**Kick-off: syringe-pump robot for materials synthesis**

A university materials group and its partner laboratories mix solutions by hand, and their recipes don't repeat. They need a bench robot with four syringe pumps, run from a computer. They will build and repair it themselves with hand tools, and will change it after the first weeks of use. We plan ten a year.

**What it must do**
- Drive four syringes independently: two of 50 mL and two of 10 mL, Luer lock to ISO 80369-7.
- On each channel, draw from a stock bottle, dose into a vessel and flush to a drain, without a hand on it.
- Fill or empty any syringe in 10 s, with salt solutions up to 1.2 kg/L.
- Dose in steps of at most 10 µL (50 mL) and 2.5 µL (10 mL).
- Dose against 1 bar.
- In a blocked line, stay under the pistons' leak-test pressures: 2 bar (50 mL) and 3 bar (10 mL).
- Have valves and tubing that hold 2 bar on the large channels and 5 bar on the small ones.

**Syringes, as the laboratories buy them (mm)**

| | Bore | Barrel | Flange | Thumb pad |
|---|---|---|---|---|
| 50 mL | 28 | 30 | 46 x 32 x 2 | 31 |
| 10 mL | 15 | 16.5 | 29 x 18 x 2 | 18 |

**Where it lives**
- At most 950 wide, 450 deep and 750 mm high without leads and hoses, and 12 kg.
- 230 V mains through an IEC inlet, about 100 W of rated supply output, USB to the computer.
- Runs of 8 h at 15 to 30 °C, with splashes.
- One latching switch stops all motion. Nothing moves when power returns until the computer commands it.
- Changing a syringe must not disturb the drive's alignment.

We have filament and resin printers, a lathe, mills, a saw, a sheet-metal corner and an electronics bench. Outside suppliers do laser cutting, casting, moulding, extrusion, coating and circuit boards.

---

## What a full syringe asks of its drive

The 50 mL bore has 616 mm², so its stroke is 50,000 / 616 = 81 mm. The 10 mL bore has 177 mm² and a stroke of 57 mm. One bar on the large piston is 62 N. With about 15 N of seal drag, the drive needs 77 N. The small one needs 18 + 10 = 28 N.

Dosing pushes the plunger down and filling pulls it up, so the barrel must be held both ways.

## Four upright pumps on one frame

| Choice | Taken | Alternative | Why it loses |
|---|---|---|---|
| Attitude | upright, tip down | lying | liquid that creeps past a piston runs out; upright, it stays in the barrel |
| Lead screw | 28 mm behind the plunger | in line above it | needs a yoke 81 mm tall to keep the screw off the plunger, and up to 742 mm of height: 8 mm left for levelling |
| Screw lead | 2 mm | 4 mm | 0.02 mm a full step gives 12.3 and 3.5 µL, over both limits |
| Switching | two three-way stopcocks a channel | one | it chooses between two lines, and we have three |
| Frame | 30 mm slotted profile | 40 mm | 4.0 m of the 30 weighs 3.7 kg; scaled up it adds 2.9 kg, making about 13.5 kg |

The pumps stand 131 mm apart. The widest pieces are 94 mm, which leaves 34 mm between the screw heads of neighbouring valve blocks for side hoses. Three 750 mm rails carry the pumps and valves in front and the controller behind. The supply case hangs at one end, on the lowest rail and an upright. Slots let the laboratories move a pump without drilling.

## Turning 0.13 N m into a plunger force

A 23 mm long NEMA 17 stepper gives about 0.12 N m per ampere, so 0.13 N m at 1.1 A. With a dry Tr8 x 2 screw at 30 % efficiency, the force is 2π x 0.13 x 0.30 / 0.002 = about 120 N, and about 100 N at full speed. The large pump needs 77 N.

Greased, the efficiency rises to about 46 %. One fixed current would then give an unknown force, so each pump's current is set freshly greased, against a gauge on its shut line. At 1.1 A a greased large pump would give 120 x 46 / 30 = 184 N, or (184 - 15) / 616 = 0.27 N/mm² = 2.7 bar, over its leak test. Its current must therefore be raised from below until the gauge shows 1.7 bar, at about 1.1 x 30 / 46 = 0.7 A. If the screw then runs dry, the large pump's 120 N falls to 120 x 30 / 46 = 78 N, and its 100 N at full speed to 65 N, so the screws must be kept greased, at an interval still to be worked out.

Full speed is 12.7 mm/s, or 381 rpm. The 5.2° helix locks itself, so there is no brake.

Dosing pushes the screw upward. A stepper's rotor would ride up on its preload washer, so the coupler's neck bears on an F5-12M thrust bearing in the motor plate (about 1200 N static). Only 2 mm of plate remains between this bearing's pocket and the recess for the motor's pilot.

The motor takes 2 x 0.78² x 3.6 = 4.4 W. I estimate 62 °C with its heat sink, so the motor plate is ABS.

The carriage runs on two 8 mm rods at 60 mm centres, on LM8UU bushings: two on each rod for the large syringes, one for the small ones. Holder and motor plate are clamped to the same rods, so the dosing force closes through them and not through the frame. Free travel is 95 and 60 mm. A light barrier homes the carriage 9 and 3 mm before a brass stop collar.

## Three destinations from two stopcocks

The upper stopcock opens the syringe to the stock or passes it down. The lower one sends it to the vessel or the drain. Hobby servos turn them, rated 0.54 N m and 0.9 N m at stall. Each drives the handle through a 42 mm printed disc that carries the servo's horn.

Stopcocks chained directly sit 33 mm apart, so the discs would overlap by 9 mm. A spacer stopcock, left open and capped at its side, makes the pitch 66 mm. Swivel collars lock the chain without turning a body. The lower valve holder slides 3 mm each way to where the tapers seat, and is then screwed tight.

## Custom pieces, ten robots a year

The most numerous print is the rod clamp, at 320 a year. That justifies no mould, and a change goes straight into the next print.

| Pieces | Material | Process | What it asks of the shape |
|---|---|---|---|
| Rails, uprights, foot beams | aluminium 6063-T6 | sawn profile, anodised | square ends |
| Guide rods | hardened shaft steel, chromed | cut, chamfered | plain ends |
| Carriages, spines, valve pieces | PLA | filament printing | spines lie on their side, so that layers run along their posts |
| Seats, rod clamps, barrel holders, clips | PETG | filament printing | slit rings bend within a layer |
| Motor plates | ABS | filament printing | flat motor face |
| Controller case and lid | PETG | filament printing | flat face down |
| Supply case and lid | ABS V0 | filament printing | walls upright on a flat face |
| Couplers | aluminium 6061-T6 | turned, anodised | both bores from one end |
| Stop collars | brass C360 | turned | one flange |
| Flags | stainless 304, 2 mm | laser-cut, bent | one bend |
| Boards | FR4 | etched, soldered | plug-in modules |

Motors, servos, screws with nuts, bearings, stopcocks, power supplies and brackets are bought. The screws are stainless against splashes.

## Mains, leads and the stop

Two enclosed supplies give 12 V at 4.2 A for the steppers and 5 V at 10 A for the servos. Eight stalled servos draw 8 x 1.2 = 9.6 A. The two outputs have different plugs, so they can't be swapped. Partitions shut the mains cores into their own cell.

No lead moves with an axis. The motor, sensor and servo leads hang in loops and enter the controller through a comb that grips them.

The latching rocker cuts both supplies. Each controller board is to sense the loss and be held in reset, even while USB feeds it; the supervisor that does this isn't on the modelled boards yet. The computer must then set the valves and home the plungers again. The switch is single-pole, so the plug must be pulled before the case is opened.

## Building it and changing a syringe

1. Build the two frame sides and join them with the rails.
2. Build each pump on the bench, where a straight driver reaches its screws, and hang it whole.
3. Fit the syringes, each with its first spacer stopcock.
4. Raise each valve block onto that stopcock, lock the collar and tighten the block.
5. Hang and wire the cases, set the currents and calibrate by weighing water.

To change a syringe, empty it, undo the collar and let the valve block down 10 mm; the taper is 6 mm deep. Slacken the thumb screw and the two flange screws, and draw the syringe out to the front. Holder and carriage stay as they are set. The flange screws take only 0.05 N m, because harder tightening can split the printed roof over the slot.

## Check against the brief

| Target | Verdict |
|---|---|
| Two 50 mL and two 10 mL channels; stock, vessel, drain | lines met; turning the stopcocks to be tested; Luer joints drawn to ISO 80369-7, the bought parts' conformity to be confirmed |
| 10 s a stroke | the drives take 6.4 and 4.5 s at full speed; flow through the stopcocks at that rate to be tested with 1.2 kg/L solution |
| 10 and 2.5 µL steps | met: 6.2 and 1.8 µL a full step; accuracy to be tested |
| Dose against 1 bar | met while greased: 100 and 38 N at full speed, against 77 and 28 N |
| Blocked line under 2 and 3 bar | large: stalls at (120 - 15) / 616 mm² = 1.7 bar once set. Small: stalls at (45 - 10) / 177 mm² = 2.0 bar once set |
| Lines hold 2 and 5 bar | stopcocks rated 14 bar, hoses 10; assembled joints to be tested |
| 950 x 450 x 750 mm | met: 823 x 386 x 661 |
| 12 kg | about 10.6 kg, estimated |
| 230 V, about 100 W, USB | met: 50.4 + 50 W |
| 8 h runs at 15 to 30 °C, splashes | to be tested, after the cases' heat at 30 °C is worked out; the mains inlet and power sockets open upward and need a splash cover, which isn't in the model yet |
| Stop, no restart | switch cuts both supplies; restart behaviour to be tested once the boards have their supervisors |
| Syringe change | met: drive stays clamped |
| Ten a year, hand-built | met: no moulds or dies |

**Guides.** At 77 N and 28 mm, each rod of a large pump takes 1.08 N m. On one bushing, I estimate that this would equal 480 N of radial load, against about 400 N static, and regular dosing near 1 bar, or stalls, would dent the rods in time. The large carriages therefore have a tower on each rod with a second bushing, 24 mm above the first, so that each carries 1.08 / 0.024 = 45 N, and 70 N at stall. Flag and light barrier sit 24 mm higher than a flat carriage would need, which leaves 16 mm free above the barrier's clip. A small pump's stall at 45 N equals only 280 N, so one bushing a rod is enough there.

**Small pumps.** At 0.8 A a small pump would stall at 90 N even on a dry screw, which is (90 - 10) / 177 mm² = 4.5 bar and over the leak test. There is no relief valve. The current is therefore at most 0.4 A, set to stall at 2 bar on the gauge, which is 0.2 x 177 + 10 = 45 N; while greased, that leaves 45 x 100 / 120 = 38 N at full speed, against the 28 N needed. On a dry screw it falls to 38 x 30 / 46 = 25 N, too little. The 0.4 A limit alone doesn't protect the syringe: on a greased screw it gives 45 x 46 / 30 = 69 N, or (69 - 10) / 177 mm² = 3.3 bar. So the current must be raised from below until the gauge shows 2 bar, at about 0.4 x 30 / 46 = 0.26 A. The drivers report motor load, and the controller is to stop a small pump at 1.6 bar, before it loses steps. That is untried, and the reading needs 2 mm/s, so slower doses go in short runs.

**Motor plate.** At stall, the 2 mm web above the thrust bearing sees 120 / (π x 12.4 x 2) = 1.5 MPa of shear, while warm. If it creeps, the motor's pilot catches it after 0.4 mm. The web's bending and its creep at 62 °C must be worked out before release, and the plate thickened if they are too great. I'll watch for end play.

design.py (build123d, millimetres) builds the pieces and their assembly, and ends with product, the parts list, where each made piece names the folder of its shop programs. Its other words: bodies: what moves as one, the first standing still; joins: how the copies of a body hold; joints: a tree, each at 0 in the pose drawn; stops: copies that meet at the end of a range; couples: gears, screws, belts and cables; cables: drawn only; order: each copy with the way it comes from, and how far; show: about six seconds of the product at work; beside: lies by the product; yearly: how many are made in a year; spec: the ratings, loads, sizes and flows of such a product; drives: what moves each axis; tools: tool points with their payload. Part 1 of 3:

FILE: design.py
"""A bench robot with four syringe pumps and eight servo valves that doses solutions for materials synthesis."""

import math

from build123d import *


# ---------------------------------------------------------------- sizes
UP, DOWN, RIGHT, LEFT, REAR, FRONT = (0, 0, 1), (0, 0, -1), (1, 0, 0), (-1, 0, 0), (0, 1, 0), (0, -1, 0)
SIDES = (-1, 1)
LEAD_IN = 0.5
PUSH_FIT, SHAFT_FIT = 0.2, 0.04  # on the diameter: in a print, and off a shaft in a machined bore
M3_CLEAR, M5_CLEAR, PILOT = 3.4, 5.5, 2.4  # PILOT takes a 2.9 tapping screw
NUT_FLATS, NUT_HIGH = 5.5, 2.4  # ISO 4032 M3
WASHER_T = 0.5  # DIN 137, pressed flat
NUT_SLOT, NUT_GAP = NUT_FLATS + 0.3, NUT_HIGH + 0.2
SLIT = 1.2
INSERT_D, INSERT_L = 4, 4  # heat-set insert M3

# Frame: 30 x 30 profile with 8 mm slots
PROFILE, PROFILE_R, CORE_HOLE, CORNER_HOLE, CORNER_AT = 30, 2, 6.8, 4.2, 11.6
SLOT_W, SLOT_LIP, SLOT_ROOM, SLOT_SHOULDER, SLOT_DEEP, SLOT_FLOOR = 8.2, 2.2, 16.5, 5.3, 9, 9.1
SLOT_NUT_DEEP = 7.5
FACE = PROFILE / 2
RAIL_L, UPRIGHT_L, BEAM_L = 750, 500, 380
BEAM_UNDER, BEAM_Y = 100, 15
BEAM_TOP = BEAM_UNDER + PROFILE
SIDE_X = (RAIL_L + PROFILE) / 2
LOW_RAIL, MID_RAIL, TOP_RAIL = 310, 510, 612
RAILS = (TOP_RAIL, MID_RAIL, LOW_RAIL)
GUSSET_LEG, GUSSET_T, GUSSET_W, GUSSET_HOLE, GUSSET_WEB, GUSSET_SPAN = 52, 8, 20, 43, 4, 35
CAP_T = 3
FOOT_PITCH, KNOB_D, KNOB_H, KNOB_HUB, KNOB_TOP, STUD_TOP = 175, 35, 8, 21, 16, 108

# Pump: origin on the lead screw
MODULE_FIRST, MODULE_PITCH = -194, 131
SCREW_OUT, SYRINGE_OUT = 23, 28  # screw before the rails, syringe before the screw
SCREW_Y = -FACE - SCREW_OUT
SYRINGE_Y = SCREW_Y - SYRINGE_OUT
ROD_D, ROD_X, ROD_OVER = 8, 30, 35
ROD_HOLE = ROD_D + PUSH_FIT
PLATE_W, PLATE_T, PLATE_OFF, PLATE_FRONT = 94, 8, 7, 24  # PLATE_OFF: from the rail's slot
TAB_W, TAB_T, TAB_PAST, MOUNT_X = 22, 5, 8, 42
KEY_L, KEY_H = 10, 1.8  # a key on each tab lies in the rail's slot
SEAT_SIDE, SEAT_FRONT, SEAT_NOTCH = 8, 42, 11
CLAMP_D, CLAMP_H, CLAMP_EARS, CLAMP_REACH, CLAMP_SCREW, NUT_SUNK = 14, 8, 9, 13.5, 9, 1.2
MOTOR_W, MOTOR_L, MOTOR_HOLES, MOTOR_PILOT, SHAFT_D, SHAFT_L, SHAFT_FLAT = 42.3, 23, 31, 22, 5, 24, 2  # NEMA 17
MOTOR_FACE, PILOT_H = PLATE_OFF + PLATE_T, 2
SINK_W, SINK_H, SINK_BASE, SINK_FINS, SINK_FIN, SINK_TIP = 40, 11, 2, 11, 1.8, 0.8
COUPLER_D, COUPLER_L, COUPLER_BORE, COUPLER_UNDER, COUPLER_SETS = 14, 25, 12, -22, (6, 19)
THRUST_D, THRUST_H, THRUST_WASHER, THRUST_SUNK = 12, 4, 1.2, 3.6  # F5-12M thrust ball bearing, sunk into the motor plate from below
THRUST_UNDER = PLATE_OFF + THRUST_SUNK - THRUST_H
NECK_D, NECK_TOP, NECK_LEAD = 7, THRUST_UNDER - COUPLER_UNDER, 0.3  # a thin neck on the coupler reaches up to the thrust bearing
SCREW_D, SCREW_LEAD = 8, 2  # Tr8 x 2
SCREW_TURN = -135
COLLAR_D, COLLAR_T, COLLAR_HUB, COLLAR_L = 22, 5, 12, 12
COUPLER_SET_L, COLLAR_SET_L = 3, 6  # set screws, sunk below the surface and fitted with thread locker
T8_FLANGE, T8_T, T8_BODY, T8_UNDER, T8_OVER, T8_CIRCLE = 22, 3.5, 10.2, 10, 5, 16  # flanged T8 nut
BUSH_D, BUSH_L, BUSH_GROOVE, BUSH_GROOVE_W, BUSH_SPAN = 15, 24, 14.3, 1.1, 15.3  # LM8UU
CARRIAGE_W, CARRIAGE_T, CARRIAGE_REAR, CARRIAGE_SIDE, CARRIAGE_FRONT, CARRIAGE_NOSE = 82, 15, 17, 12, 42, 44
TOWER = [(40.5, 16.5), (40.5, -11), (35, -19), (13, -19), (13, 16.5)]  # holds a large carriage's second bushing; it clears the stop collar and the key holes
GRIP_Y, GRIP_SUNK, GRIP_HEAD = 12, 4, 6.2  # behind each bushing a sunk screw draws the slit bore shut
NUT_SEAT = 10.4  # floor of the lead nut's recess
PAD_LIP, PAD_T, THUMB_NUT, THUMB_SCREW_L, THUMB_BITE = 3, 2, 9, 20, 0.04  # the screw's tip presses the plunger's pad onto the lip; its head stands clear
HOLDER_W, HOLDER_T, HOLDER_REAR, HOLDER_SIDE, HOLDER_FRONT = 75, 15, 14, 9, 30
SLIT_NUT, SLIT_SCREW_END = 24.6, 19.5  # the nut's face and the hole's end, in the slit clamps of holder and carriage
FLANGE_AT, FLANGE_T = 8, 2
SYRINGE_SLOT, SLOT_MOUTH = 3, 1  # height of the slots for flange and thumb pad, and the chamfer on their lips
FLANGE_SET_L, FLANGE_SET_IN, FLANGE_SET_ANGLE, KEY_HOLE = 5, 2, 25, 3.4  # two sunk set screws press the flange down, at 0.05 N m; the key passes the carriage
FLAG_T, FLAG_W, FLAG_H, FLAG_FOOT, FLAG_HOLE, FLAG_Y, FLAG_BEND = 2, 8, 22, 15, 11, -14, 2
FLAG_SEAT = CARRIAGE_T - 1  # floor of the recess that keeps the flag from turning
CLIP_W, CLIP_UNDER, CLIP_OVER, CLIP_FRONT, CLIP_GAP, CLIP_BACK = 29, 5, 12, 22, 14.6, 9
STOP_BOARD, STOP_SCREW, STOP_SOCKET = (-14, 22, 12), 10, 17.5  # left, right and height of the end-stop board
BOARD_T = 1.6

# Syringes and their modules. Heights are above the bench.
LUER_TIP, LUER_TAPER, LUER_IN, LUER_L, BORE = 3.95, 0.06, 6, 7.5, 2.2  # ISO 80369-7 Luer, 6 % taper
TIP_BASE = 304.5
LONG = dict(rail=TOP_RAIL, rod=400, screw=200, holder=408.5, sensor=583, raised=BUSH_L, collar=548, empty=437, barrel=30, bore=28, cone=3.5, flange=(46, 32),
            nose=52, pad=31, neck=22, notch=18, piston=9.5, ml=50, amps=1.1, rated=100, peak=120, bar=2)
SHORT = dict(rail=MID_RAIL, rod=300, screw=150, holder=366, sensor=481, raised=0, collar=464, empty=388, barrel=16.5, bore=15, cone=1, flange=(29, 18),
             nose=40, pad=18, neck=10, notch=9, piston=6, ml=10, amps=0.4, rated=38, peak=45, bar=5)
BARREL_FLOOR, TICKS = 1.2, 25
PLUNGER_FORCE, PISTON_DRAG, SMALL_FORCE = 62, 15, 28  # newtons: 1 bar in the large barrel, the large piston's friction, and both together in the small barrel
MODULES = [dict(kind, x=MODULE_FIRST + k * MODULE_PITCH, lift=lift, spine=spine)
           for k, (kind, lift, spine) in enumerate([(LONG, 81, 5), (LONG, 81, 5), (SHORT, 51, -5), (SHORT, 0, -5)])]

# Valve: origin where the stopcock's bores cross; "out" is measured toward the front
VALVE_ROWS, COCK_PITCH = (250, 184), 33
COCK_D, COCK_REAR, COCK_FRONT, PLUG_D, PORT_D, PORT_TOP, PORT_SIDE = 11, 7, 8, 7, 6.4, 20, 16
PORT_UNDER = COCK_PITCH - PORT_TOP + LUER_IN
LUG_D, LOCK_BORE, LOCK_D, LOCK_AT = 7.8, 8, 10.5, 10  # ISO 80369-7 lugs and lock collar; LOCK_AT: the swivel collar's top under the plug
HANDLE_R, HANDLE_W, HANDLE_HUB, HANDLE_IN, HANDLE_OUT = 12, 3, 9, 10, 15
BRACKET_UNDER, BRACKET_OVER, BRACKET_LEFT, BRACKET_RIGHT = -16, 13, -31, 51
ARM_T, BACK_IN, BACK_OUT, BRIDGE_H, BRIDGE_OUT, ARM_LUG, ARM_STEP = 9, 10, 16, 6, 8, 24, 10
LINE_HOLE = 12  # in the left arm: a lock fitting passes with its hose and clip
CRADLE, KEEPER_T, KEEPER_HOLE = (-8.5, 14.5, 8), 2.4, (10.5, 5)
SPINE_HOLE, STACK_PLAY = 5, 3  # the lower holder slides so far each way, to where the Luer tapers seat
SERVO_PLATE_IN, SERVO_PLATE_OUT, EAR_T, EAR_IN, SIDE_SCREW = 31, 38, 6, 19, 25
SERVO_X, SERVO_L, SERVO_W, SERVO_TOP, SERVO_END, SERVO_EARS, SERVO_EAR_T, SERVO_HOLES = 10, 40.7, 19.7, 29, 65.5, 54, 2.5, (48, 10)  # MG995
SERVO_SEAMS, CASE_HEAD, CASE_SUNK = (43, 58), 3, 1
SPLINE_D, SPLINE_END, SPLINE_ROOT = 5.9, 22.5, 27  # 25 teeth
DRIVER_D, DRIVER_IN, DRIVER_OUT = 42, 11, 22
HANDLE_PLAY = 0.7  # takes up the offset between the servo's axis and the stopcock's
HORN_R, HORN_W, HORN_T = 15.5, 9, 2.4
BARB_END, OUTLET_END, BARB_L = 33, 31, 8
HOSE_D, HOSE_BORE, HOSE_PAST = 5, 3, 2
SPINE_W, SPINE_TOP, SPINE_SCREW = 40, 335, 10
SPINE_TAB, SPINE_BAR, POST_H, POST_WALL, POST_NOSE = 12, 17, 30, 4, 5
SPINE_RISE, SPINE_DROP = 2, 10  # on its slackened screws the valve block rises to meet the syringe, or drops clear of it

# Cases: u to the right and v up as seen from the rear, z away from the frame
WALL, FLOOR, LID_T, BOSS_D = 2.5, 4, 2.4, 8
CONTROL_AT, CONTROL_SIZE, CONTROL_DEEP = (-45, 529.5), (184, 131), 42
CONTROL_EARS = [(s * 60, TOP_RAIL - CONTROL_AT[1]) for s in SIDES] + [(s * 101, MID_RAIL - CONTROL_AT[1]) for s in SIDES]
CONTROL_BOSSES = [(a * (CONTROL_SIZE[0] - BOSS_D) / 2, b * (CONTROL_SIZE[1] - BOSS_D) / 2) for a in SIDES for b in SIDES]
CONTROL_BOSSES.append((20, (BOSS_D - CONTROL_SIZE[1]) / 2))
STRAP_L, STRAP_END, STRAP_W, STRAP_T, STRAP_Z = 30, 17, 13, 1.5, 541
COMB_T, COMB_Z, COMB_GRIP = 6, CONTROL_DEEP - 2, 0.4  # the lower wall is a comb whose slots pinch the leads; the lid keeps them in
MOTOR_LEAD, SENSOR_LEAD, SERVO_CORE = 3, 3.5, 1.3
TERMINAL_POLES, TERMINAL_H = (-2.54, 2.54), 4
BOARD_STAND, BOARD_EDGE, BOARD_V, BOARD_H = 6, 4, 9, 100
BOARD_TOP = FLOOR + BOARD_STAND + BOARD_T
STEPPER_BOARD = dict(u=-30, w=104, lead=2.2, nano=(-33, 28), terminal=(33, -43), drivers=[(-33 + 22 * k, -8) for k in range(4)],
                     motors=[(-33 + 22 * k, -27) for k in range(4)], sensors=[(-37 + 12.5 * k, -43) for k in range(4)], motor_slots=(-30.5, -6, 11, 33))
SERVO_BOARD = dict(u=54, w=56, lead=2.8, nano=(0, 28), terminal=(0, -43), servos=[(-21 + 6 * k, -9) for k in range(8)])
HEADER, HEADER_H, XH_H, SERVO_PLUG_H = 2.54, 11, 9.8, 16.5  # pin pitch; heights of a socket strip with its pins, and of the plugs
MODULE_TOP = HEADER_H + BOARD_T
NANO_USB, USB_END, USB_PLUG_L, USB_BODY = MODULE_TOP + 2, 23, 16, (10.6, 7.5)  # the mini-B socket above the board, and its mouth from the module's middle
DRIVER_CHIP = (-1.5, 0, MODULE_TOP + 0.9)
SUPPLY_AT, SUPPLY_PLATE, SUPPLY_BOX, SUPPLY_DEEP = (-358, 270), (104, 174), (-38, 52, -84, 78), 78
SUPPLY_EAR, SUPPLY_RAIL = (SUPPLY_AT[0] + SIDE_X, 91), (-45, LOW_RAIL - SUPPLY_AT[1])  # on the upright and the low rail, both outside the mains compartment
LOUVRE, LOUVRE_L, LOUVRE_PITCH, LOUVRE_ROWS, LOUVRE_V = 1.2, 20, 4, 16, -66  # cranked slots, under 1 mm wide in the slant, only over the supply's earthed cover
SUPPLY_BOSSES = [(u, v) for u in (SUPPLY_BOX[0] + BOSS_D / 2, SUPPLY_BOX[1] - BOSS_D / 2) for v in (SUPPLY_BOX[2] + BOSS_D / 2, SUPPLY_BOX[3] - BOSS_D / 2)]
PSU_SIZE, PSU_V, PSU_LEVELS, PSU_HOLES, PSU_TERMINALS = (82, 99, 30), -74, (7.5, 42.5), (10, 84), [-12 - 9.5 * k for k in range(5)]  # LRS-50: L, N, earth, minus, plus
PSU_CLAMP, PSU_CLAMP_Z = PSU_V + PSU_SIZE[1] - 2.7, 15.5  # where a core ends in its terminal
TERMINALS_U = [SUPPLY_BOX[1] - WALL + u for u in PSU_TERMINALS]
MAINS_CORE, TIE_W, TIE_T, TIE_HEAD = 1.8, 2.5, 1, 4.4
BULKHEAD = PSU_V + PSU_SIZE[1] + 1  # a wall over the supplies' terminals, with a hole for each core
BAY = BULKHEAD + WALL
PARTITION_U, PARTITION_CRANK = ((TERMINALS_U[2] + TERMINALS_U[3]) / 2, 2), 39  # it parts the bay above into a mains cell and a low-voltage cell
INLET_AT, INLET_CUT, INLET_SCREWS = (20, 26), (27.5, 31.5), 36  # IEC 60320 C14 with fuse
LIVE_TAB, NEUTRAL_TAB, EARTH_TAB = (7, 0), (-7, 0), (0, -5)  # earth is the middle contact
MAINS_PLUG_D = 36
SWITCH_AT, SWITCH_CUT = (58, 56), (19.2, 12.9)
EARTH_AT, EARTH_T, EARTH_TAG, EARTH_TOP = (SUPPLY_AT[0] + SIDE_X, 54), 1, 9, 7
CONTACT_D, CONTACT_T = 16, 1.2  # a toothed spring washer spans the slot and bites through the anodising of both lips
JACK_AT, JACK_D, PLUG_H = (-19, 64), 8, 20  # 12 V: DC socket 5.5 x 2.1, centre positive
XT60_AT, XT60_BODY, XT60_FLANGE, XT60_SCREWS, XT60_POLES, XT60_DEEP = (-11, 28), (11.4, 18.6), (16, 34, 2.5), 26, 7.2, 14  # 5 V: XT60 panel socket

# Glassware, stirrer and clamp stand that the robot works with
LARGE_BEAKERS, SMALL_BEAKERS = [(-294, -145), (255, -160)], [(-314, -240), (-250, -238)]
LARGE_SPOUTS, SMALL_SPOUTS = (-130, -30), (-160, -60, -150)
STIRRER_AT, STIRRER_H, STIRRER_TOP = (-70, -260), 105, (138, 116, 22)
STAND_AT, STAND_HUB, STAND_TOP, STAND_ROD, STAND_ARM, JAW_ROOT = (51, -238), 36, 620, 10, 206, -92


# ---------------------------------------------------------------- helpers
def at(x, y, z, way=UP, across=None):
    """A place whose z axis points along way."""
    return Plane((x, y, z), x_dir=across or (UP if way in (LEFT, RIGHT) else RIGHT), z_dir=way).location


def block(x0, x1, y0, y1, z0, z1, mode=Mode.ADD):
    with Locations(((x0 + x1) / 2, (y0 + y1) / 2, (z0 + z1) / 2)):
        Box(abs(x1 - x0), abs(y1 - y0), abs(z1 - z0), mode=mode)


def pocket(*sizes):
    block(*sizes, mode=Mode.SUBTRACT)


def post(place, d, length, mode=Mode.ADD):
    with Locations(place):
        Cylinder(d / 2, length, align=(Align.CENTER, Align.CENTER, Align.MIN), mode=mode)


def taper(place, d0, d1, length, mode=Mode.ADD):
    with Locations(place):
        Cone(d0 / 2, d1 / 2, length, align=(Align.CENTER, Align.CENTER, Align.MIN), mode=mode)


def hole(place, d, depth, lead=0, far_lead=0):
    """A hole along the place's z axis, with lead-in chamfers."""
    post(place, d, depth, Mode.SUBTRACT)
    if lead:
        taper(place, d + 2 * lead, d, lead, Mode.SUBTRACT)
    if far_lead:
        taper(place * Pos(0, 0, depth - far_lead), d, d + 2 * far_lead, far_lead, Mode.SUBTRACT)


def outline(points, plane=Plane.XY, radius=0):
    with BuildSketch(plane) as sketch:
        Polygon(*points, align=None)
        if radius:
            fillet(sketch.vertices(), radius)
    return sketch.sketch


def turned(points, mode=Mode.ADD):
    """Revolves (radius, z) points about the z axis."""
    revolve(outline(points, Plane.XZ), Axis.Z, mode=mode)


def mirrored(points):
    """The right half of an outline, closed by its mirror image."""
    return [*points, *[(-x, y) for x, y in reversed(points)]]


def hexagon(flats, plane):
    with BuildSketch(plane) as sketch:
        RegularPolygon(flats / 2, 6, major_radius=False)
    return sketch.sketch


def star(count, outer, inner, plane):
    return outline([((inner if k % 2 else outer) * math.cos(math.pi * k / count), (inner if k % 2 else outer) * math.sin(math.pi * k / count)) for k in range(2 * count)], plane)


def ribbed(d, z0, z1):
    """A finger grip round the z axis."""
    extrude(star(10, d / 2, d / 2 - 0.4, Plane.XY.offset(z0)), z1 - z0, dir=UP)


def slot_mouth(half, front, floor):
    """Chamfers both lips of a syringe slot that opens to the front."""
    c, roof = SLOT_MOUTH, floor + SYRINGE_SLOT
    extrude(outline([(front, floor - c), (front + c, floor), (front + c, roof), (front, roof + c)], Plane.YZ), half, both=True, mode=Mode.SUBTRACT)


def slit_clamp(side, half, rear, screw_y, high):
    """Slits a bore on a rod's axis to the rear, and crosses the slit with a screw hole and a trapped nut."""
    pocket(side * ROD_X - SLIT / 2, side * ROD_X + SLIT / 2, 0, rear, 0, high)
    hole(at(side * half, screw_y, high / 2, (-side, 0, 0)), M3_CLEAR, half - SLIT_SCREW_END)
    pocket(side * SLIT_NUT, side * (SLIT_NUT - NUT_GAP), screw_y - 3.3, rear, (high - NUT_SLOT) / 2, (high + NUT_SLOT) / 2)


def flange_corner(kind):
    return kind["flange"][1] / 2 - 2


def flange_sets(kind):
    """Just inside the rim of the flange's rear corners, where the slot's wall is thick and curves round behind the screw."""
    (wide, deep), r, angle = kind["flange"], flange_corner(kind), math.radians(FLANGE_SET_ANGLE)
    x, y = wide / 2 - r + (r - FLANGE_SET_IN) * math.cos(angle), deep / 2 - r + (r - FLANGE_SET_IN) * math.sin(angle)
    return [(s * x, y - SYRINGE_OUT) for s in SIDES]


def stroke(kind):
    """The length of a syringe's scale."""
    return 1000 * kind["ml"] / (math.pi * kind["bore"] ** 2 / 4)


def out(depth):
    """The upright plane so far in front of the origin."""
    return Plane.XZ.offset(depth)


def luer(length):
    return LUER_TIP + LUER_TAPER * length


def square_pattern(pitch):
    return [(a * pitch / 2, b * pitch / 2) for a in SIDES for b in SIDES]


MOTOR_PATTERN = square_pattern(MOTOR_HOLES)
T8_PATTERN = square_pattern(T8_CIRCLE * math.sin(math.radians(45)))
HORN_PATTERN = square_pattern(2 * HORN_R * math.sin(math.radians(45)))
SERVO_PATTERN = [(SERVO_X + a * SERVO_HOLES[0] / 2, b * SERVO_HOLES[1] / 2) for a in SIDES for b in SIDES]
CASE_PATTERN = [(SERVO_X + a * (SERVO_L / 2 - 3.2), b * (SERVO_W / 2 - 3.2)) for a, b in square_pattern(2)]
CLAMP_NUT = at(CLAMP_SCREW, CLAMP_EARS / 2 - NUT_SUNK, 0, REAR)
CLIP_NUT = at(NUT_SUNK - CLAMP_EARS / 2, CLAMP_SCREW, CLIP_OVER - CLIP_UNDER, LEFT)


# ---------------------------------------------------------------- standard parts
def make_button_screw(d, length):
    head, high, key = {3: (5.7, 1.65, 2), 5: (9.5, 2.75, 3)}[d]
    with BuildPart() as part:
        turned([(0, -length), (0.38 * d, -length), (d / 2, 0.12 * d - length), (d / 2, 0), (head / 2, 0), (head / 2, 0.15 * high), (0.4 * head, 0.6 * high), (0.22 * head, high), (0, high)])
        extrude(hexagon(key, Plane.XY.offset(high)), -0.65 * high, mode=Mode.SUBTRACT)
    return part.part


def make_tapping_screw(length):
    with BuildPart() as part:
        turned([(0, -length), (0.3, -length), (1.45, 2.3 - length), (1.45, 0), (2.75, 0), (2.75, 1.3), (1.8, 2.4), (0, 2.4)])
        pocket(-1.4, 1.4, -0.35, 0.35, 1, 2.4)
        pocket(-0.35, 0.35, -1.4, 1.4, 1, 2.4)
    return part.part


def make_set_screw(length):
    with BuildPart() as part:
        turned([(0, -length), (1.15, -length), (1.5, 0.35 - length), (1.5, 0), (0, 0)])
        extrude(hexagon(1.5, Plane.XY), -1.2, mode=Mode.SUBTRACT)
    return part.part


def make_nut(d=3, flats=NUT_FLATS, high=NUT_HIGH):
    with BuildPart() as part:
        extrude(hexagon(flats, Plane.XY), high)
        hole(at(0, 0, 0), d, high)
    return part.part


def make_washer(d, bore, thick=WASHER_T):
    with BuildPart() as part:
        post(at(0, 0, 0), d, thick)
        hole(at(0, 0, 0), bore, thick)
    return part.part


def make_insert():
    with BuildPart() as part:
        post(at(0, 0, 0, DOWN), INSERT_D, INSERT_L)
        hole(at(0, 0, 0, DOWN), 3, INSERT_L)
    return part.part


def make_flange_nut():
    with BuildPart() as part:
        extrude(hexagon(8, Plane.XY), 5)
        post(at(0, 0, 0), 11.8, 1)
        hole(at(0, 0, 0), 5, 5)
    return part.part


def make_slot_nut():
    """Origin on the profile's face, x along the slot. It also rolls in through the slot, and its sprung ball keeps it where it is put."""
    with BuildPart() as part:
        extrude(outline(mirrored([(3.9, -0.7), (3.9, -SLOT_LIP), (6.75, -SLOT_LIP), (6.75, -4.5), (3.5, -SLOT_NUT_DEEP)]), Plane.YZ.offset(2)), 8, both=True)
        with Locations((6.5, 0, 2 - SLOT_DEEP)):
            Sphere(2)
        hole(at(0, 0, 0, DOWN), 5, SLOT_DEEP)
    return part.part


# ---------------------------------------------------------------- frame
def profile_section():
    slot = mirrored([(SLOT_W / 2, FACE), (SLOT_W / 2, FACE - SLOT_LIP), (SLOT_ROOM / 2, FACE - SLOT_LIP), (SLOT_ROOM / 2, FACE - SLOT_SHOULDER), (SLOT_FLOOR / 2, FACE - SLOT_DEEP)])
    with BuildSketch() as section:
        RectangleRounded(PROFILE, PROFILE, PROFILE_R)
        with PolarLocations(0, 4):
            Polygon(*slot, align=None, mode=Mode.SUBTRACT)
        Circle(CORE_HOLE / 2, mode=Mode.SUBTRACT)
        with Locations(*square_pattern(2 * CORNER_AT)):
            Circle(CORNER_HOLE / 2, mode=Mode.SUBTRACT)
    return section.sketch


def make_profile(length):
    with BuildPart() as part:
        extrude(profile_section(), length / 2, both=True)
    return part.part


def make_rail():
    return make_profile(RAIL_L)


def make_upright():
    return make_profile(UPRIGHT_L)


def make_foot_beam():
    return make_profile(BEAM_L)


def make_corner_bracket():
    """A slice of braced angle; its legs lie along x and z."""
    inner = GUSSET_SPAN - GUSSET_WEB * math.sqrt(2)
    with BuildPart() as part:
        with BuildSketch(Plane.XZ):
            Polygon((0, 0), (GUSSET_LEG, 0), (GUSSET_LEG, GUSSET_T), (GUSSET_SPAN, GUSSET_T), (GUSSET_T, GUSSET_SPAN), (GUSSET_T, GUSSET_LEG), (0, GUSSET_LEG), align=None)
            Polygon((6, 13), (13, 6), (inner + 2, 6), (6, inner + 2), align=None, mode=Mode.SUBTRACT)
            with Locations((12, 12)):
                Circle(4)
                Circle(2.1, mode=Mode.SUBTRACT)
            with Locations((14.5, 14.5)):
                Rectangle(5, 2.6, rotation=45, mode=Mode.SUBTRACT)
        extrude(amount=GUSSET_W / 2, both=True)
        hole(at(GUSSET_HOLE, 0, 0), M5_CLEAR, GUSSET_T)
        hole(at(0, 0, GUSSET_HOLE, RIGHT), M5_CLEAR, GUSSET_T)
    return part.part


def make_end_cap():
    with BuildPart() as part:
        with BuildSketch():
            RectangleRounded(PROFILE, PROFILE, PROFILE_R)
        extrude(amount=CAP_T)
        chamfer(part.edges().group_by(Axis.Z)[-1], 0.8)
        turned([(0, 0), (CORE_HOLE / 2 + 0.03, 0), (CORE_HOLE / 2 + 0.03, -8), (CORE_HOLE / 2 - LEAD_IN, -9), (0, -9)])
    return part.part


def make_foot_knob():
    with BuildPart() as part:
        with BuildSketch() as lobes:
            Circle(KNOB_D / 2 - 3.5)
            with PolarLocations(KNOB_D / 2 - 8, 4):
                Circle(8)
            fillet(lobes.vertices().filter_by(lambda v: abs(v.X) > 1 and abs(v.Y) > 1), 5)
        extrude(amount=KNOB_H)
        fillet(part.edges().group_by(Axis.Z)[-1] + part.edges().group_by(Axis.Z)[0], 1.5)
        post(at(0, 0, KNOB_H), KNOB_HUB, KNOB_TOP - KNOB_H)
        turned([(5, KNOB_TOP), (5, KNOB_TOP - 3), (KNOB_HUB / 2 - 2, KNOB_TOP - 3), (KNOB_HUB / 2 - 2, KNOB_TOP)], Mode.SUBTRACT)
        hole(at(0, 0, KNOB_H / 2), 5, KNOB_TOP)
    return part.part


def make_foot_stud():
    with BuildPart() as part:
        turned([(0, KNOB_H / 2), (2.5, KNOB_H / 2), (2.5, STUD_TOP - LEAD_IN), (2, STUD_TOP), (0, STUD_TOP)])
    return part.part


# ---------------------------------------------------------------- pump
def rail_tabs_and_rod_holes(side):
    """What motor plate (side 1) and seat (side -1) share; z = 0 is the rail's slot."""
    w = (SLOT_W - PUSH_FIT) / 2
    key = [(SCREW_OUT + y, z) for z, y in mirrored([(w, 0), (w, 0.3), (w + 0.3 - KEY_H, KEY_H)])]
    for s in SIDES:
        tab = [(SCREW_OUT, -side * TAB_PAST), (SCREW_OUT, side * PLATE_OFF), (SCREW_OUT - TAB_T - 1.5, side * PLATE_OFF), (SCREW_OUT - TAB_T, side * (PLATE_OFF - 1.5)), (SCREW_OUT - TAB_T, -side * TAB_PAST)]
        extrude(outline(tab, Plane.YZ.offset(s * (PLATE_W - TAB_W) / 2)), TAB_W / 2, both=True)
        extrude(outline(key, Plane.YZ.offset(s * (PLATE_W / 2 - TAB_W + KEY_L / 2))), KEY_L / 2, both=True)
        hole(at(s * MOUNT_X, SCREW_OUT, 0, FRONT), M5_CLEAR, TAB_T)
        hole(at(s * ROD_X, 0, side * PLATE_OFF, (0, 0, side)), ROD_HOLE, PLATE_T, LEAD_IN, LEAD_IN)


def make_motor_plate():
    with BuildPart() as part:
        block(-PLATE_W / 2, PLATE_W / 2, -PLATE_FRONT, SCREW_OUT, PLATE_OFF, MOTOR_FACE)
        fillet(part.edges().filter_by(Axis.Z).group_by(Axis.Y)[0], 2)
        rail_tabs_and_rod_holes(1)
        hole(at(0, 0, PLATE_OFF), SHAFT_D + 1, PLATE_T)
        hole(at(0, 0, PLATE_OFF), THRUST_D + 2 * PUSH_FIT, THRUST_SUNK, LEAD_IN)  # F5-12M; its fixed washer centres itself on the balls
        hole(at(0, 0, MOTOR_FACE, DOWN), MOTOR_PILOT + 2 * PUSH_FIT, PILOT_H + 2 * PUSH_FIT, LEAD_IN)  # NEMA 17 pilot and holes
        for x, y in MOTOR_PATTERN:
            hole(at(x, y, PLATE_OFF), M3_CLEAR, PLATE_T)
    return part.part


def make_seat():
    w = PLATE_W / 2
    with BuildPart() as part:
        with BuildSketch(Plane.XY.offset(-MOTOR_FACE)):
            with BuildLine():
                Polyline((w, -SEAT_SIDE), (w, SCREW_OUT), (-w, SCREW_OUT), (-w, -SEAT_SIDE))
                ThreePointArc((-w, -SEAT_SIDE), (0, -SEAT_FRONT), (w, -SEAT_SIDE))
            make_face()
            with Locations((0, -SYRINGE_OUT - SEAT_NOTCH)):
                SlotCenterToCenter(2 * SEAT_NOTCH, SEAT_NOTCH, rotation=90, mode=Mode.SUBTRACT)  # way in for the Luer collar
        extrude(amount=PLATE_T)
        rail_tabs_and_rod_holes(-1)
    return part.part


def make_guide_rod(length):
    with BuildPart() as part:
        post(at(0, 0, 0), ROD_D, length)
        chamfer(part.edges().filter_by(GeomType.CIRCLE), LEAD_IN)
    return part.part


def make_long_rod():
    return make_guide_rod(LONG["rod"])


def make_short_rod():
    return make_guide_rod(SHORT["rod"])


def make_rod_clamp():
    """A slit collar; the ears point along x, and z = 0 is its middle."""
    with BuildPart() as part:
        with BuildSketch():
            Circle(CLAMP_D / 2)
            Rectangle(CLAMP_REACH, CLAMP_EARS, align=(Align.MIN, Align.CENTER))
            Rectangle(CLAMP_REACH, SLIT, align=(Align.MIN, Align.CENTER), mode=Mode.SUBTRACT)
        extrude(amount=CLAMP_H / 2, both=True)
        hole(at(0, 0, -CLAMP_H / 2), ROD_D + PUSH_FIT / 2, CLAMP_H, LEAD_IN, LEAD_IN)
        hole(at(CLAMP_SCREW, -CLAMP_EARS / 2, 0, REAR), M3_CLEAR, CLAMP_EARS)
        extrude(hexagon(NUT_SLOT, Plane(CLAMP_NUT)), NUT_SUNK, mode=Mode.SUBTRACT)
    return part.part


def make_stepper():
    w = MOTOR_W / 2
    eight = lambda cut: mirrored([(w - cut, w), (w, w - cut), (w, cut - w), (w - cut, -w)])
    with BuildPart() as part:
        for z0, z1, cut in ((0, 8, 4), (8, MOTOR_L - 8, 5.5), (MOTOR_L - 8, MOTOR_L, 4)):
            extrude(outline(eight(cut), Plane.XY.offset(z0)), z1 - z0, dir=UP)
        chamfer(part.edges().group_by(Axis.Z)[-1], 0.8)
        post(at(0, 0, 0, DOWN), MOTOR_PILOT, PILOT_H)
        block(-8, 8, w, w + 6, MOTOR_L - 8, MOTOR_L - 2)  # JST PH socket
        hole(at(0, 0, -PILOT_H), SHAFT_D + SHAFT_FIT, MOTOR_L - 1)
        for x, y in MOTOR_PATTERN:
            hole(at(x, y, 0), 3, 5)
    return part.part


def make_stepper_shaft():
    with BuildPart() as part:
        post(at(0, 0, -SHAFT_L), SHAFT_D - SHAFT_FIT / 2, SHAFT_L + MOTOR_L - 3.1)
        chamfer(part.edges().group_by(Axis.Z)[0], LEAD_IN)
        pocket(SHAFT_FLAT, SHAFT_D, -SHAFT_D, SHAFT_D, -SHAFT_L, 15 - SHAFT_L)
    return part.part


def make_heat_sink():
    with BuildPart() as part:
        block(-SINK_W / 2, SINK_W / 2, -SINK_W / 2, SINK_W / 2, 0, SINK_BASE)
        with BuildSketch(Plane.XZ):
            with GridLocations((SINK_W - SINK_FIN) / (SINK_FINS - 1), 0, SINK_FINS, 1):
                Polygon(*mirrored([(SINK_FIN / 2, SINK_BASE), (SINK_TIP / 2, SINK_H)]), align=None)
        extrude(amount=SINK_W / 2, both=True)
    return part.part


def make_thrust_bearing():
    """The fixed washer of an F5-12M, with its caged balls under it."""
    with BuildPart() as part:
        post(at(0, 0, THRUST_H, DOWN), THRUST_D, THRUST_WASHER)
        post(at(0, 0, THRUST_WASHER), THRUST_D - 1, THRUST_H - 2 * THRUST_WASHER)
        hole(at(0, 0, 0), SHAFT_D + 0.2, THRUST_H)
    return part.part


COUPLER_HOLES = [(way, z) for z in COUPLER_SETS for way in (RIGHT, REAR)]


def make_coupler():
    """The lead screw bottoms in its bore and the neck bears on the thrust bearing, so the dosing force passes by the set screws and the motor."""
    r, big, small = COUPLER_D / 2, SCREW_D / 2, SHAFT_D / 2
    with BuildPart() as part:
        turned([(big + LEAD_IN, 0), (r - LEAD_IN, 0), (r, LEAD_IN), (r, COUPLER_L - LEAD_IN), (r - LEAD_IN, COUPLER_L), (NECK_D / 2, COUPLER_L),
                (NECK_D / 2, NECK_TOP), (small + NECK_LEAD, NECK_TOP), (small, NECK_TOP - NECK_LEAD), (small, COUPLER_BORE), (big, COUPLER_BORE), (big, LEAD_IN)])
        for way, z in COUPLER_HOLES:
            hole(at(0, 0, z, way), 3, r)
    return part.part


def make_stop_collar():
    """It turns with the screw. If homing fails, the spring washer on the lead nut meets it and stalls the motor softly, so that the nut can't lock."""
    r, hub, bore = COLLAR_D / 2, COLLAR_HUB / 2, SCREW_D / 2
    with BuildPart() as part:
        turned([(bore + LEAD_IN, 0), (r - LEAD_IN, 0), (r, LEAD_IN), (r, COLLAR_T - LEAD_IN), (r - LEAD_IN, COLLAR_T), (hub, COLLAR_T), (hub, COLLAR_L - LEAD_IN),
                (hub - LEAD_IN, COLLAR_L), (bore + LEAD_IN, COLLAR_L), (bore, COLLAR_L - LEAD_IN), (bore, LEAD_IN)])
        hole(at(0, 0, COLLAR_T / 2, REAR), 3, r)
    return part.part


def make_lead_screw(length):
    with BuildPart() as part:
        post(at(0, 0, 0, DOWN), SCREW_D - SHAFT_FIT, length)
        chamfer(part.edges().filter_by(GeomType.CIRCLE), LEAD_IN)
    return part.part


def make_lead_nut():
    with BuildPart() as part:
        post(at(0, 0, -T8_UNDER), T8_BODY, T8_UNDER + T8_OVER)
        post(at(0, 0, 0), T8_FLANGE, T8_T)
        hole(at(0, 0, -T8_UNDER), SCREW_D + SHAFT_FIT, T8_UNDER + T8_OVER)
        for x, y in T8_PATTERN:
            hole(at(x, y, 0), 3, T8_T)
    return part.part


def make_bushing():
    r, groove, g0, g1, end = BUSH_D / 2, BUSH_GROOVE / 2, BUSH_SPAN / 2, BUSH_SPAN / 2 + BUSH_GROOVE_W, BUSH_L / 2
    half = [(r, g0), (groove, g0), (groove, g1), (r, g1), (r, end - LEAD_IN), (r - LEAD_IN, end), ((ROD_D + SHAFT_FIT) / 2, end)]
    with BuildPart() as part:
        turned([*half, *[(x, -z) for x, z in reversed(half)]])
    return part.part


def make_circlip():
    """DIN 471 for a 15 mm shaft; the lugs point along y."""
    with BuildPart() as part:
        with BuildSketch():
            with Locations((0, -0.5)):
                Circle(BUSH_GROOVE / 2 + 1.7)
            with Locations((2.4, 8.9), (-2.4, 8.9)):
                Circle(1.8)
                Circle(0.85, mode=Mode.SUBTRACT)
            Circle(BUSH_GROOVE / 2, mode=Mode.SUBTRACT)
            Rectangle(1.4, 12, align=(Align.CENTER, Align.MIN), mode=Mode.SUBTRACT)
        extrude(amount=1)
    return part.part


def make_carriage(kind):
    w, pad, notch, front, raised = CARRIAGE_W / 2, kind["pad"] / 2 + 0.3, kind["notch"] / 2, -CARRIAGE_FRONT, kind["raised"]
    high = CARRIAGE_T + raised
    with BuildPart() as part:
        extrude(outline(mirrored([(w, CARRIAGE_REAR), (w, -CARRIAGE_SIDE), (CARRIAGE_NOSE / 2, front)]), radius=2), CARRIAGE_T, dir=UP)
        chamfer(part.edges().group_by(Axis.Z)[0] + part.edges().group_by(Axis.Z)[-1], LEAD_IN)
        for s in SIDES:
            if raised:
                extrude(outline([(s * x, y) for x, y in TOWER], Plane.XY.offset(CARRIAGE_T), 2), raised, dir=UP)
            hole(at(s * ROD_X, 0, 0), BUSH_D + PUSH_FIT / 4, high, 0.3, 0.3)  # LM8UU, clamped; two end to end in a tower
            slit_clamp(s, w, CARRIAGE_REAR, GRIP_Y, high)
            hole(at(s * w, GRIP_Y, high / 2, (-s, 0, 0)), GRIP_HEAD, GRIP_SUNK)
        for x, y in flange_sets(kind):
            hole(at(x, y, 0), KEY_HOLE, CARRIAGE_T)
        hole(at(0, 0, NUT_SEAT, DOWN), T8_BODY + PUSH_FIT, NUT_SEAT, 0.3)  # T8 nut
        hole(at(0, 0, CARRIAGE_T, DOWN), T8_FLANGE + 2 * PUSH_FIT, CARRIAGE_T - NUT_SEAT, LEAD_IN)
        for x, y in T8_PATTERN:
            hole(at(x, y, 0), M3_CLEAR, NUT_SEAT)
        hole(at(0, -SYRINGE_OUT, PAD_LIP), 2 * pad, SYRINGE_SLOT)  # slot for the plunger's thumb pad
        pocket(-pad, pad, -SYRINGE_OUT, front, PAD_LIP, PAD_LIP + SYRINGE_SLOT)
        slot_mouth(pad, front, PAD_LIP)
        pocket(-notch, notch, notch - SYRINGE_OUT, front, 0, PAD_LIP)
        pocket(-NUT_SLOT / 2, NUT_SLOT / 2, 3.3 - SYRINGE_OUT, front, THUMB_NUT - 0.2, THUMB_NUT + NUT_HIGH)
        hole(at(0, -SYRINGE_OUT, PAD_LIP), M3_CLEAR, CARRIAGE_T)
        pocket(ROD_X - FLAG_FOOT - 1, ROD_X + 1.5, FLAG_Y - FLAG_W / 2 - PUSH_FIT, FLAG_Y + FLAG_W / 2 + PUSH_FIT, FLAG_SEAT + raised, high)
        hole(at(ROD_X - FLAG_HOLE, FLAG_Y, FLAG_SEAT + raised, DOWN), PILOT, 10)
    return part.part


def make_large_carriage():
    return make_carriage(LONG)


def make_small_carriage():
    return make_carriage(SHORT)


def make_flag():
    """The blade that breaks the light barrier stands at x = 0."""
    t = FLAG_T
    with BuildPart() as part:
        with BuildSketch(Plane.XZ) as angle:
            Polygon((-FLAG_FOOT, 0), (t / 2, 0), (t / 2, FLAG_H), (-t / 2, FLAG_H), (-t / 2, t), (-FLAG_FOOT, t), align=None)
            fillet(angle.vertices().sort_by_distance((t, 0, 0))[0], FLAG_BEND + t)
            fillet(angle.vertices().sort_by_distance((-t / 2, t, 0))[0], FLAG_BEND)
        extrude(amount=FLAG_W / 2, both=True)
        hole(at(-FLAG_HOLE, 0, 0), M3_CLEAR, t)
    return part.part


def make_barrel_holder(kind):
    w, r, front, (flange_w, flange_d) = HOLDER_W / 2, kind["barrel"] / 2 + 0.15, -HOLDER_FRONT, kind["flange"]
    with BuildPart() as part:
        extrude(outline(mirrored([(w, HOLDER_REAR), (w, -HOLDER_SIDE), (kind["nose"] / 2, front)]), radius=1.5), HOLDER_T, dir=UP)
        hole(at(0, -SYRINGE_OUT, 0), 2 * r, HOLDER_T)
        extrude(outline(mirrored([(r, -SYRINGE_OUT), (r + 1, front)])), HOLDER_T, dir=UP, mode=Mode.SUBTRACT)
        with BuildSketch(Plane.XY.offset(FLANGE_AT)):
            with Locations((0, -SYRINGE_OUT - 5)):
                RectangleRounded(flange_w + 0.6, flange_d + 10.6, flange_corner(kind) + 0.3)  # the wall follows the flange's rim, to carry the roof
        extrude(amount=SYRINGE_SLOT, mode=Mode.SUBTRACT)
        slot_mouth(flange_w / 2 + 0.3, front, FLANGE_AT)
        for x, y in flange_sets(kind):
            hole(at(x, y, HOLDER_T, DOWN), INSERT_D, INSERT_L)
        hole(at(0, 0, 0), SCREW_D + 1, HOLDER_T, LEAD_IN, LEAD_IN)  # the lead screw passes
        for s in SIDES:
            hole(at(s * ROD_X, 0, 0), ROD_D + PUSH_FIT / 2, HOLDER_T, LEAD_IN, LEAD_IN)
            slit_clamp(s, w, HOLDER_REAR, CLAMP_SCREW, HOLDER_T)
    return part.part


def make_large_holder():
    return make_barrel_holder(LONG)


def make_small_holder():
    return make_barrel_holder(SHORT)


def make_end_stop_clip():
    """Origin on the rod, at the height of the light beam."""
    w, high = CLIP_W / 2, CLIP_UNDER + CLIP_OVER
    half = [(CLAMP_EARS / 2, CLAMP_REACH), (CLAMP_EARS / 2, 5.4), (CLAMP_D / 2, 2.5), (CLAMP_D / 2, -3), (w, -6), (w, -CLIP_FRONT), (CLIP_GAP / 2, -CLIP_FRONT), (CLIP_GAP / 2, -CLIP_BACK)]
    with BuildPart() as part:
        extrude(outline(mirrored(half), Plane.XY.offset(-CLIP_UNDER)), high, dir=UP)
        hole(at(0, 0, -CLIP_UNDER), ROD_D + PUSH_FIT / 2, high, LEAD_IN, LEAD_IN)
        pocket(-SLIT / 2, SLIT / 2, 0, CLAMP_REACH, -CLIP_UNDER, CLIP_OVER)
        hole(at(-CLAMP_EARS / 2, CLAMP_SCREW, CLIP_OVER - CLIP_UNDER, RIGHT), M3_CLEAR, CLAMP_EARS)
        extrude(hexagon(NUT_SLOT, Plane(CLIP_NUT)), NUT_SUNK, mode=Mode.SUBTRACT)
        for s in SIDES:
            hole(at(s * STOP_SCREW, -CLIP_FRONT, 0, REAR), PILOT, 10)
    return part.part


def make_end_stop_board():
    left, right, high = STOP_BOARD
    with BuildPart() as part:
        block(left, right, -high / 2, high / 2, 0, BOARD_T)
        for s in SIDES:
            hole(at(s * STOP_SCREW, 0, 0), 3.2, BOARD_T)
    return part.part


def make_light_barrier():
    """ITR9608 slotted optical switch, under the board."""
    with BuildPart() as part:
        block(-6.7, 6.7, -3, 3, -10.8, 0)
        pocket(-2.5, 2.5, -3, 3, -10.8, -3)
    return part.part

def make_xh_plug(pins):
    """A JST XH header with its keyed plug in it."""
    w = 1.25 * pins + 1.2
    with BuildPart() as part:
        block(-w, w, -2.9, 2.9, 0, 7)
        block(-w + 0.8, w - 0.8, -2, 2, 7, XH_H)
        pocket(-1, 1, 2.2, 2.9, 3, 7)
    return part.part


# ---------------------------------------------------------------- syringes: z = 0 at the root of the Luer tip
def make_barrel(kind):
    r, bore, cone, flange = kind["barrel"] / 2, kind["bore"] / 2, kind["cone"], kind["holder"] + FLANGE_AT - TIP_BASE
    with BuildPart() as part:
        with BuildSketch(Plane.XY.offset(flange)):
            RectangleRounded(*kind["flange"], flange_corner(kind))
        extrude(amount=FLANGE_T)
        turned([(0, -LUER_L), (LUER_TIP / 2, -LUER_L), (luer(LUER_L) / 2, 0), (LOCK_BORE / 2, 0), (LOCK_BORE / 2, -6), (5, -6), (5, 0), (r, cone), (r, flange), (0, flange)])
        turned([(0, -LUER_L), (BORE / 2, -LUER_L), (BORE / 2, BARREL_FLOOR), (5, BARREL_FLOOR), (bore, cone + BARREL_FLOOR), (bore, flange + FLANGE_T), (0, flange + FLANGE_T)], Mode.SUBTRACT)
        with BuildSketch(out(r - 0.35)):
            for k in range(1, TICKS + 1):
                with Locations((0, cone + BARREL_FLOOR + k * stroke(kind) / TICKS)):
                    Rectangle(r * (0.2 if k % 5 else 0.4), 0.4)
        extrude(amount=1, mode=Mode.SUBTRACT)  # graduation
    return part.part


def piston_top(kind):
    return kind["cone"] + BARREL_FLOOR + kind["piston"]


def make_piston(kind):
    bore, rim, top = kind["bore"] / 2, kind["cone"] + BARREL_FLOOR, piston_top(kind)
    with BuildPart() as part:
        turned([(0, BARREL_FLOOR), (5, BARREL_FLOOR), (bore, rim), (bore, rim + 2), (bore - 0.6, rim + 2.6), (bore - 0.6, top - 2.6), (bore, top - 2), (bore, top), (0, top)])
    return part.part


def make_plunger(kind):
    foot, pad, rib, neck = piston_top(kind), kind["empty"] + PAD_LIP - TIP_BASE, kind["bore"] / 2 - 0.5, kind["neck"] / 2
    blade = mirrored([(rib, foot), (rib, pad - 2.4 * neck), (neck, pad - 1.3 * neck), (neck, pad)])
    with BuildPart() as part:
        for angle in (45, 135):
            extrude(outline(blade, Plane.XZ.rotated((0, 0, angle))), 0.7, both=True)
        post(at(0, 0, foot), 2 * rib + 0.4, 1.5)
        post(at(0, 0, pad), kind["pad"], PAD_T)
    return part.part


# ---------------------------------------------------------------- valves
def make_stopcock():
    """Three-way body: Luer sockets with lugs above and to the left, and below a Luer tip with a bead for its swivel collar."""
    bead = -LOCK_AT - 1
    with BuildPart() as part:
        post(at(0, COCK_REAR, 0, FRONT), COCK_D, COCK_REAR + COCK_FRONT)
        turned([(0, -PORT_UNDER), (LUER_TIP / 2, -PORT_UNDER), (luer(PORT_UNDER + bead - 1) / 2, bead - 1), (LUG_D / 2, bead - 1), (LUG_D / 2, bead), (PORT_D / 2, bead), (PORT_D / 2, PORT_TOP), (0, PORT_TOP)])
        post(at(0, 0, 0, LEFT), PORT_D, PORT_SIDE)
        for mouth in (at(0, 0, PORT_TOP, DOWN), at(-PORT_SIDE, 0, 0, RIGHT)):
            post(mouth, LUG_D, 1)
        hole(at(0, COCK_REAR, 0, FRONT), PLUG_D, COCK_REAR + COCK_FRONT)
        hole(at(0, 0, -PORT_UNDER), BORE, PORT_UNDER + PORT_TOP)
        hole(at(0, 0, 0, LEFT), BORE, PORT_SIDE)
        taper(at(0, 0, PORT_TOP, DOWN), luer(LUER_IN) - 0.02, luer(-1) - 0.02, LUER_IN + 1, Mode.SUBTRACT)
        taper(at(-PORT_SIDE, 0, 0, RIGHT), luer(LUER_IN) - 0.02, luer(-1) - 0.02, LUER_IN + 1, Mode.SUBTRACT)
    return part.part


def make_swivel_collar():
    """It spins on the stopcock's tip and draws the next socket tight by its lugs, so neither body has to turn."""
    with BuildPart() as part:
        ribbed(LOCK_D, LUER_L - LUER_IN - PORT_UNDER, -LOCK_AT)
        hole(at(0, 0, -LOCK_AT, DOWN), PORT_D + PUSH_FIT, 1)
        hole(at(0, 0, -LOCK_AT - 1, DOWN), LOCK_BORE, LUER_L)
    return part.part


def plug_stem(d):
    """The T bore joins top and bottom; its branch points away from the side port."""
    post(at(0, COCK_REAR - 0.2, 0, FRONT), d, COCK_REAR + COCK_FRONT)
    hole(at(0, 0, -PLUG_D), BORE, 2 * PLUG_D)
    hole(at(0, 0, 0, RIGHT), BORE - 0.2, PLUG_D)


def make_stopcock_plug():
    with BuildPart() as part:
        plug_stem(PLUG_D - SHAFT_FIT)
        post(at(0, -COCK_FRONT - 0.1, 0, FRONT), HANDLE_HUB, HANDLE_OUT - COCK_FRONT - 0.1)
        block(-HANDLE_W / 2, HANDLE_W / 2, -HANDLE_IN, -HANDLE_OUT, -HANDLE_R, HANDLE_R)
        block(0, HANDLE_R, -HANDLE_IN, -HANDLE_OUT, -HANDLE_W / 2, HANDLE_W / 2)
    return part.part


def make_spacer_plug():
    with BuildPart() as part:
        plug_stem(PLUG_D + SHAFT_FIT / 2)
        post(at(0, -COCK_FRONT, 0, FRONT), HANDLE_HUB + 1, 6)
        extrude(star(4, 7.5, 3.6, out(COCK_FRONT + 2)), 4, dir=FRONT)
        hole(at(0, -COCK_FRONT - 6, 0, REAR), 6, 5)
    return part.part


def luer_tip():
    return [(LUER_TIP / 2, -LUER_IN), (luer(LUER_L) / 2, LUER_L - LUER_IN)]


def barb(end):
    return [(1.6, end - BARB_L), (1.6, end - BARB_L / 2), (2.1, end - BARB_L / 2), (HOSE_BORE / 2, end)]


def make_luer_cap():
    with BuildPart() as part:
        turned([(0, -LUER_IN), *luer_tip(), (3.5, LUER_L - LUER_IN), (3.5, 5), (0, 5)])
    return part.part


def make_side_barb():
    """A Luer lock tip; z = 0 is the mouth of the stopcock's socket."""
    end, root = BARB_END - PORT_SIDE, LUER_L - LUER_IN
    with BuildPart() as part:
        ribbed(LOCK_D, -4, 6)
        hole(at(0, 0, root, DOWN), LOCK_BORE, LUER_L)
        turned([(0, -LUER_IN), *luer_tip(), (3, root), (3, end - BARB_L), *barb(end), (0, end)])
        hole(at(0, 0, -LUER_IN), BORE, LUER_IN + end)
    return part.part


def make_outlet_barb():
    """A Luer socket with lugs; z = 0 is the end of the stopcock's tip, and z points down."""
    end = OUTLET_END - PORT_UNDER
    with BuildPart() as part:
        turned([(BORE / 2, 1), (luer(-1) / 2 - 0.01, 1), (luer(LUER_IN) / 2 - 0.01, -LUER_IN), (LUG_D / 2, -LUER_IN), (LUG_D / 2, 1 - LUER_IN), (PORT_D / 2, 1 - LUER_IN),
                (PORT_D / 2, end - BARB_L), *barb(end), (BORE / 2, end)])
    return part.part


def make_hose_end():
    """The part of a hose that lies on its barb; z = 0 is the barb's end."""
    r = HOSE_D / 2
    with BuildPart() as part:
        turned([*[(x - 0.02, z) for x, z in barb(0)], (HOSE_BORE / 2, HOSE_PAST), (r, HOSE_PAST), (r, 0), (r + 0.5, -BARB_L / 2), (r, -0.5 - BARB_L / 2), (r, -BARB_L)])
    return part.part


def make_hose_clip():
    """An ear clip behind the barb's ridge."""
    with BuildPart() as part:
        with BuildSketch(Plane.XY.offset(0.2 - BARB_L)):
            Circle(HOSE_D / 2 + 0.5)
            with Locations((0, HOSE_D / 2 + 1)):
                RectangleRounded(3, 2, 0.6)
            Circle(HOSE_D / 2 - 0.02, mode=Mode.SUBTRACT)
        extrude(amount=3)
    return part.part


def make_spine():
    """Origin on the low rail's axis. It hooks under the rail and reaches forward with a post for each valve; the holders' screws go in from the rear."""
    rear, nose, h, hook = FACE + SPINE_TAB, SYRINGE_Y + BACK_OUT, POST_H / 2, -FACE - SPINE_RISE
    bar, (upper, lower), top = rear - SPINE_BAR, [z - LOW_RAIL for z in VALVE_ROWS], SPINE_TOP - LOW_RAIL
    with BuildPart() as part:
        with BuildSketch(Plane.YZ):
            Polygon((FACE, top), (FACE, hook), (bar, hook), (bar, upper + h + 4), (bar - 4, upper + h), (nose, upper + h), (nose, upper - h), (bar - 4, upper - h), (bar, upper - h - 4),
                    (bar, lower + h + 4), (bar - 4, lower + h), (nose, lower + h), (nose, lower - h), (rear, lower - h), (rear, top), align=None)
            with Locations(*[((nose + POST_NOSE + bar) / 2, z) for z in (upper, lower)]):
                RectangleRounded(bar - nose - POST_NOSE, POST_H - 2 * POST_WALL, 1, mode=Mode.SUBTRACT)
        extrude(amount=SPINE_W / 2, both=True)
        with BuildSketch(out(-rear)):
            with Locations(*[(s * SPINE_SCREW, (SPINE_DROP - SPINE_RISE) / 2) for s in SIDES]):
                SlotCenterToCenter(SPINE_DROP + SPINE_RISE, M5_CLEAR, rotation=90)
            with Locations((0, top - 6)):
                Circle(2.5)
            with Locations((0, upper), (0, lower)):
                SlotOverall(POST_H - 2 * POST_WALL, 8, rotation=90)  # the driver passes
        extrude(amount=SPINE_BAR + 1, mode=Mode.SUBTRACT)
        with BuildSketch(out(-nose - POST_NOSE)):
            with Locations(*[(0, upper + s * SPINE_HOLE) for s in SIDES]):
                Circle(M3_CLEAR / 2)
            with Locations((0, lower)):
                SlotCenterToCenter(2 * (SPINE_HOLE + STACK_PLAY), M3_CLEAR, rotation=90)
        extrude(amount=POST_NOSE, mode=Mode.SUBTRACT)
    return part.part


def make_valve_holder():
    port, (left, right, high), top = PORT_D / 2, CRADLE, BRACKET_OVER
    with BuildPart() as part:
        block(BRACKET_LEFT, BRACKET_RIGHT, BACK_IN, BACK_OUT, BRACKET_UNDER, top)
        for x in (BRACKET_LEFT, BRACKET_RIGHT - ARM_T):
            block(x, x + ARM_T, -SERVO_PLATE_IN, BACK_OUT, BRACKET_UNDER, top)
        chamfer(part.edges().filter_by(Axis.Z).group_by(Axis.Y)[0], LEAD_IN)
        ramp = [(BACK_OUT, top), (BACK_OUT, top + BRIDGE_H), (-BRIDGE_OUT, top + BRIDGE_H), (-ARM_LUG, top)]
        extrude(outline(ramp, Plane.YZ.offset(BRACKET_LEFT)), ARM_T, dir=RIGHT)
        step = [(BACK_IN, top), (-ARM_LUG, top), (ARM_STEP - ARM_LUG, top - ARM_STEP), (BACK_IN, top - ARM_STEP)]
        extrude(outline(step, Plane.YZ.offset(BRACKET_RIGHT)), ARM_T, dir=LEFT, mode=Mode.SUBTRACT)
        block(left, right, -port, BACK_IN, -high, high)  # cradle of the stopcock
        hole(at(0, -port, 0, REAR), COCK_D + PUSH_FIT, port + COCK_REAR, LEAD_IN)
        pocket(-port - 0.1, port + 0.1, -port, port, -high, high)
        pocket(left, 0, -port, port, -port - 0.1, port + 0.1)
        hole(at(BRACKET_LEFT, 0, 0, RIGHT), LINE_HOLE, ARM_T, LEAD_IN)
        for s in SIDES:
            hole(at(KEEPER_HOLE[0], -port, s * KEEPER_HOLE[1], REAR), PILOT, 9)
        for x, z in square_pattern(2 * SPINE_HOLE):  # a pair for either side of the spine
            hole(at(x, BACK_OUT, z, FRONT), PILOT, 8.6)
        for x, way in ((BRACKET_LEFT + ARM_T, LEFT), (BRACKET_RIGHT - ARM_T, RIGHT)):
            hole(at(x, -SIDE_SCREW, 0, way), M3_CLEAR, ARM_T)
            extrude(hexagon(NUT_SLOT, Plane(at(x, -SIDE_SCREW, 0, way, REAR))), NUT_GAP, mode=Mode.SUBTRACT)
    return part.part


def make_valve_keeper():
    """A fork that holds the stopcock's ports in the cradle."""
    with BuildPart() as part:
        with BuildSketch(out(PORT_D / 2)):
            with Locations(((CRADLE[1] - 4) / 2, 0)):
                RectangleRounded(CRADLE[1] + 4, 18, 1)
            with Locations((-COCK_D / 2, 0)):
                SlotCenterToCenter(COCK_D, COCK_D + 2 * PUSH_FIT, mode=Mode.SUBTRACT)
            with Locations(*[(KEEPER_HOLE[0], s * KEEPER_HOLE[1]) for s in SIDES]):
                Circle(M3_CLEAR / 2, mode=Mode.SUBTRACT)
        extrude(amount=KEEPER_T)
    return part.part
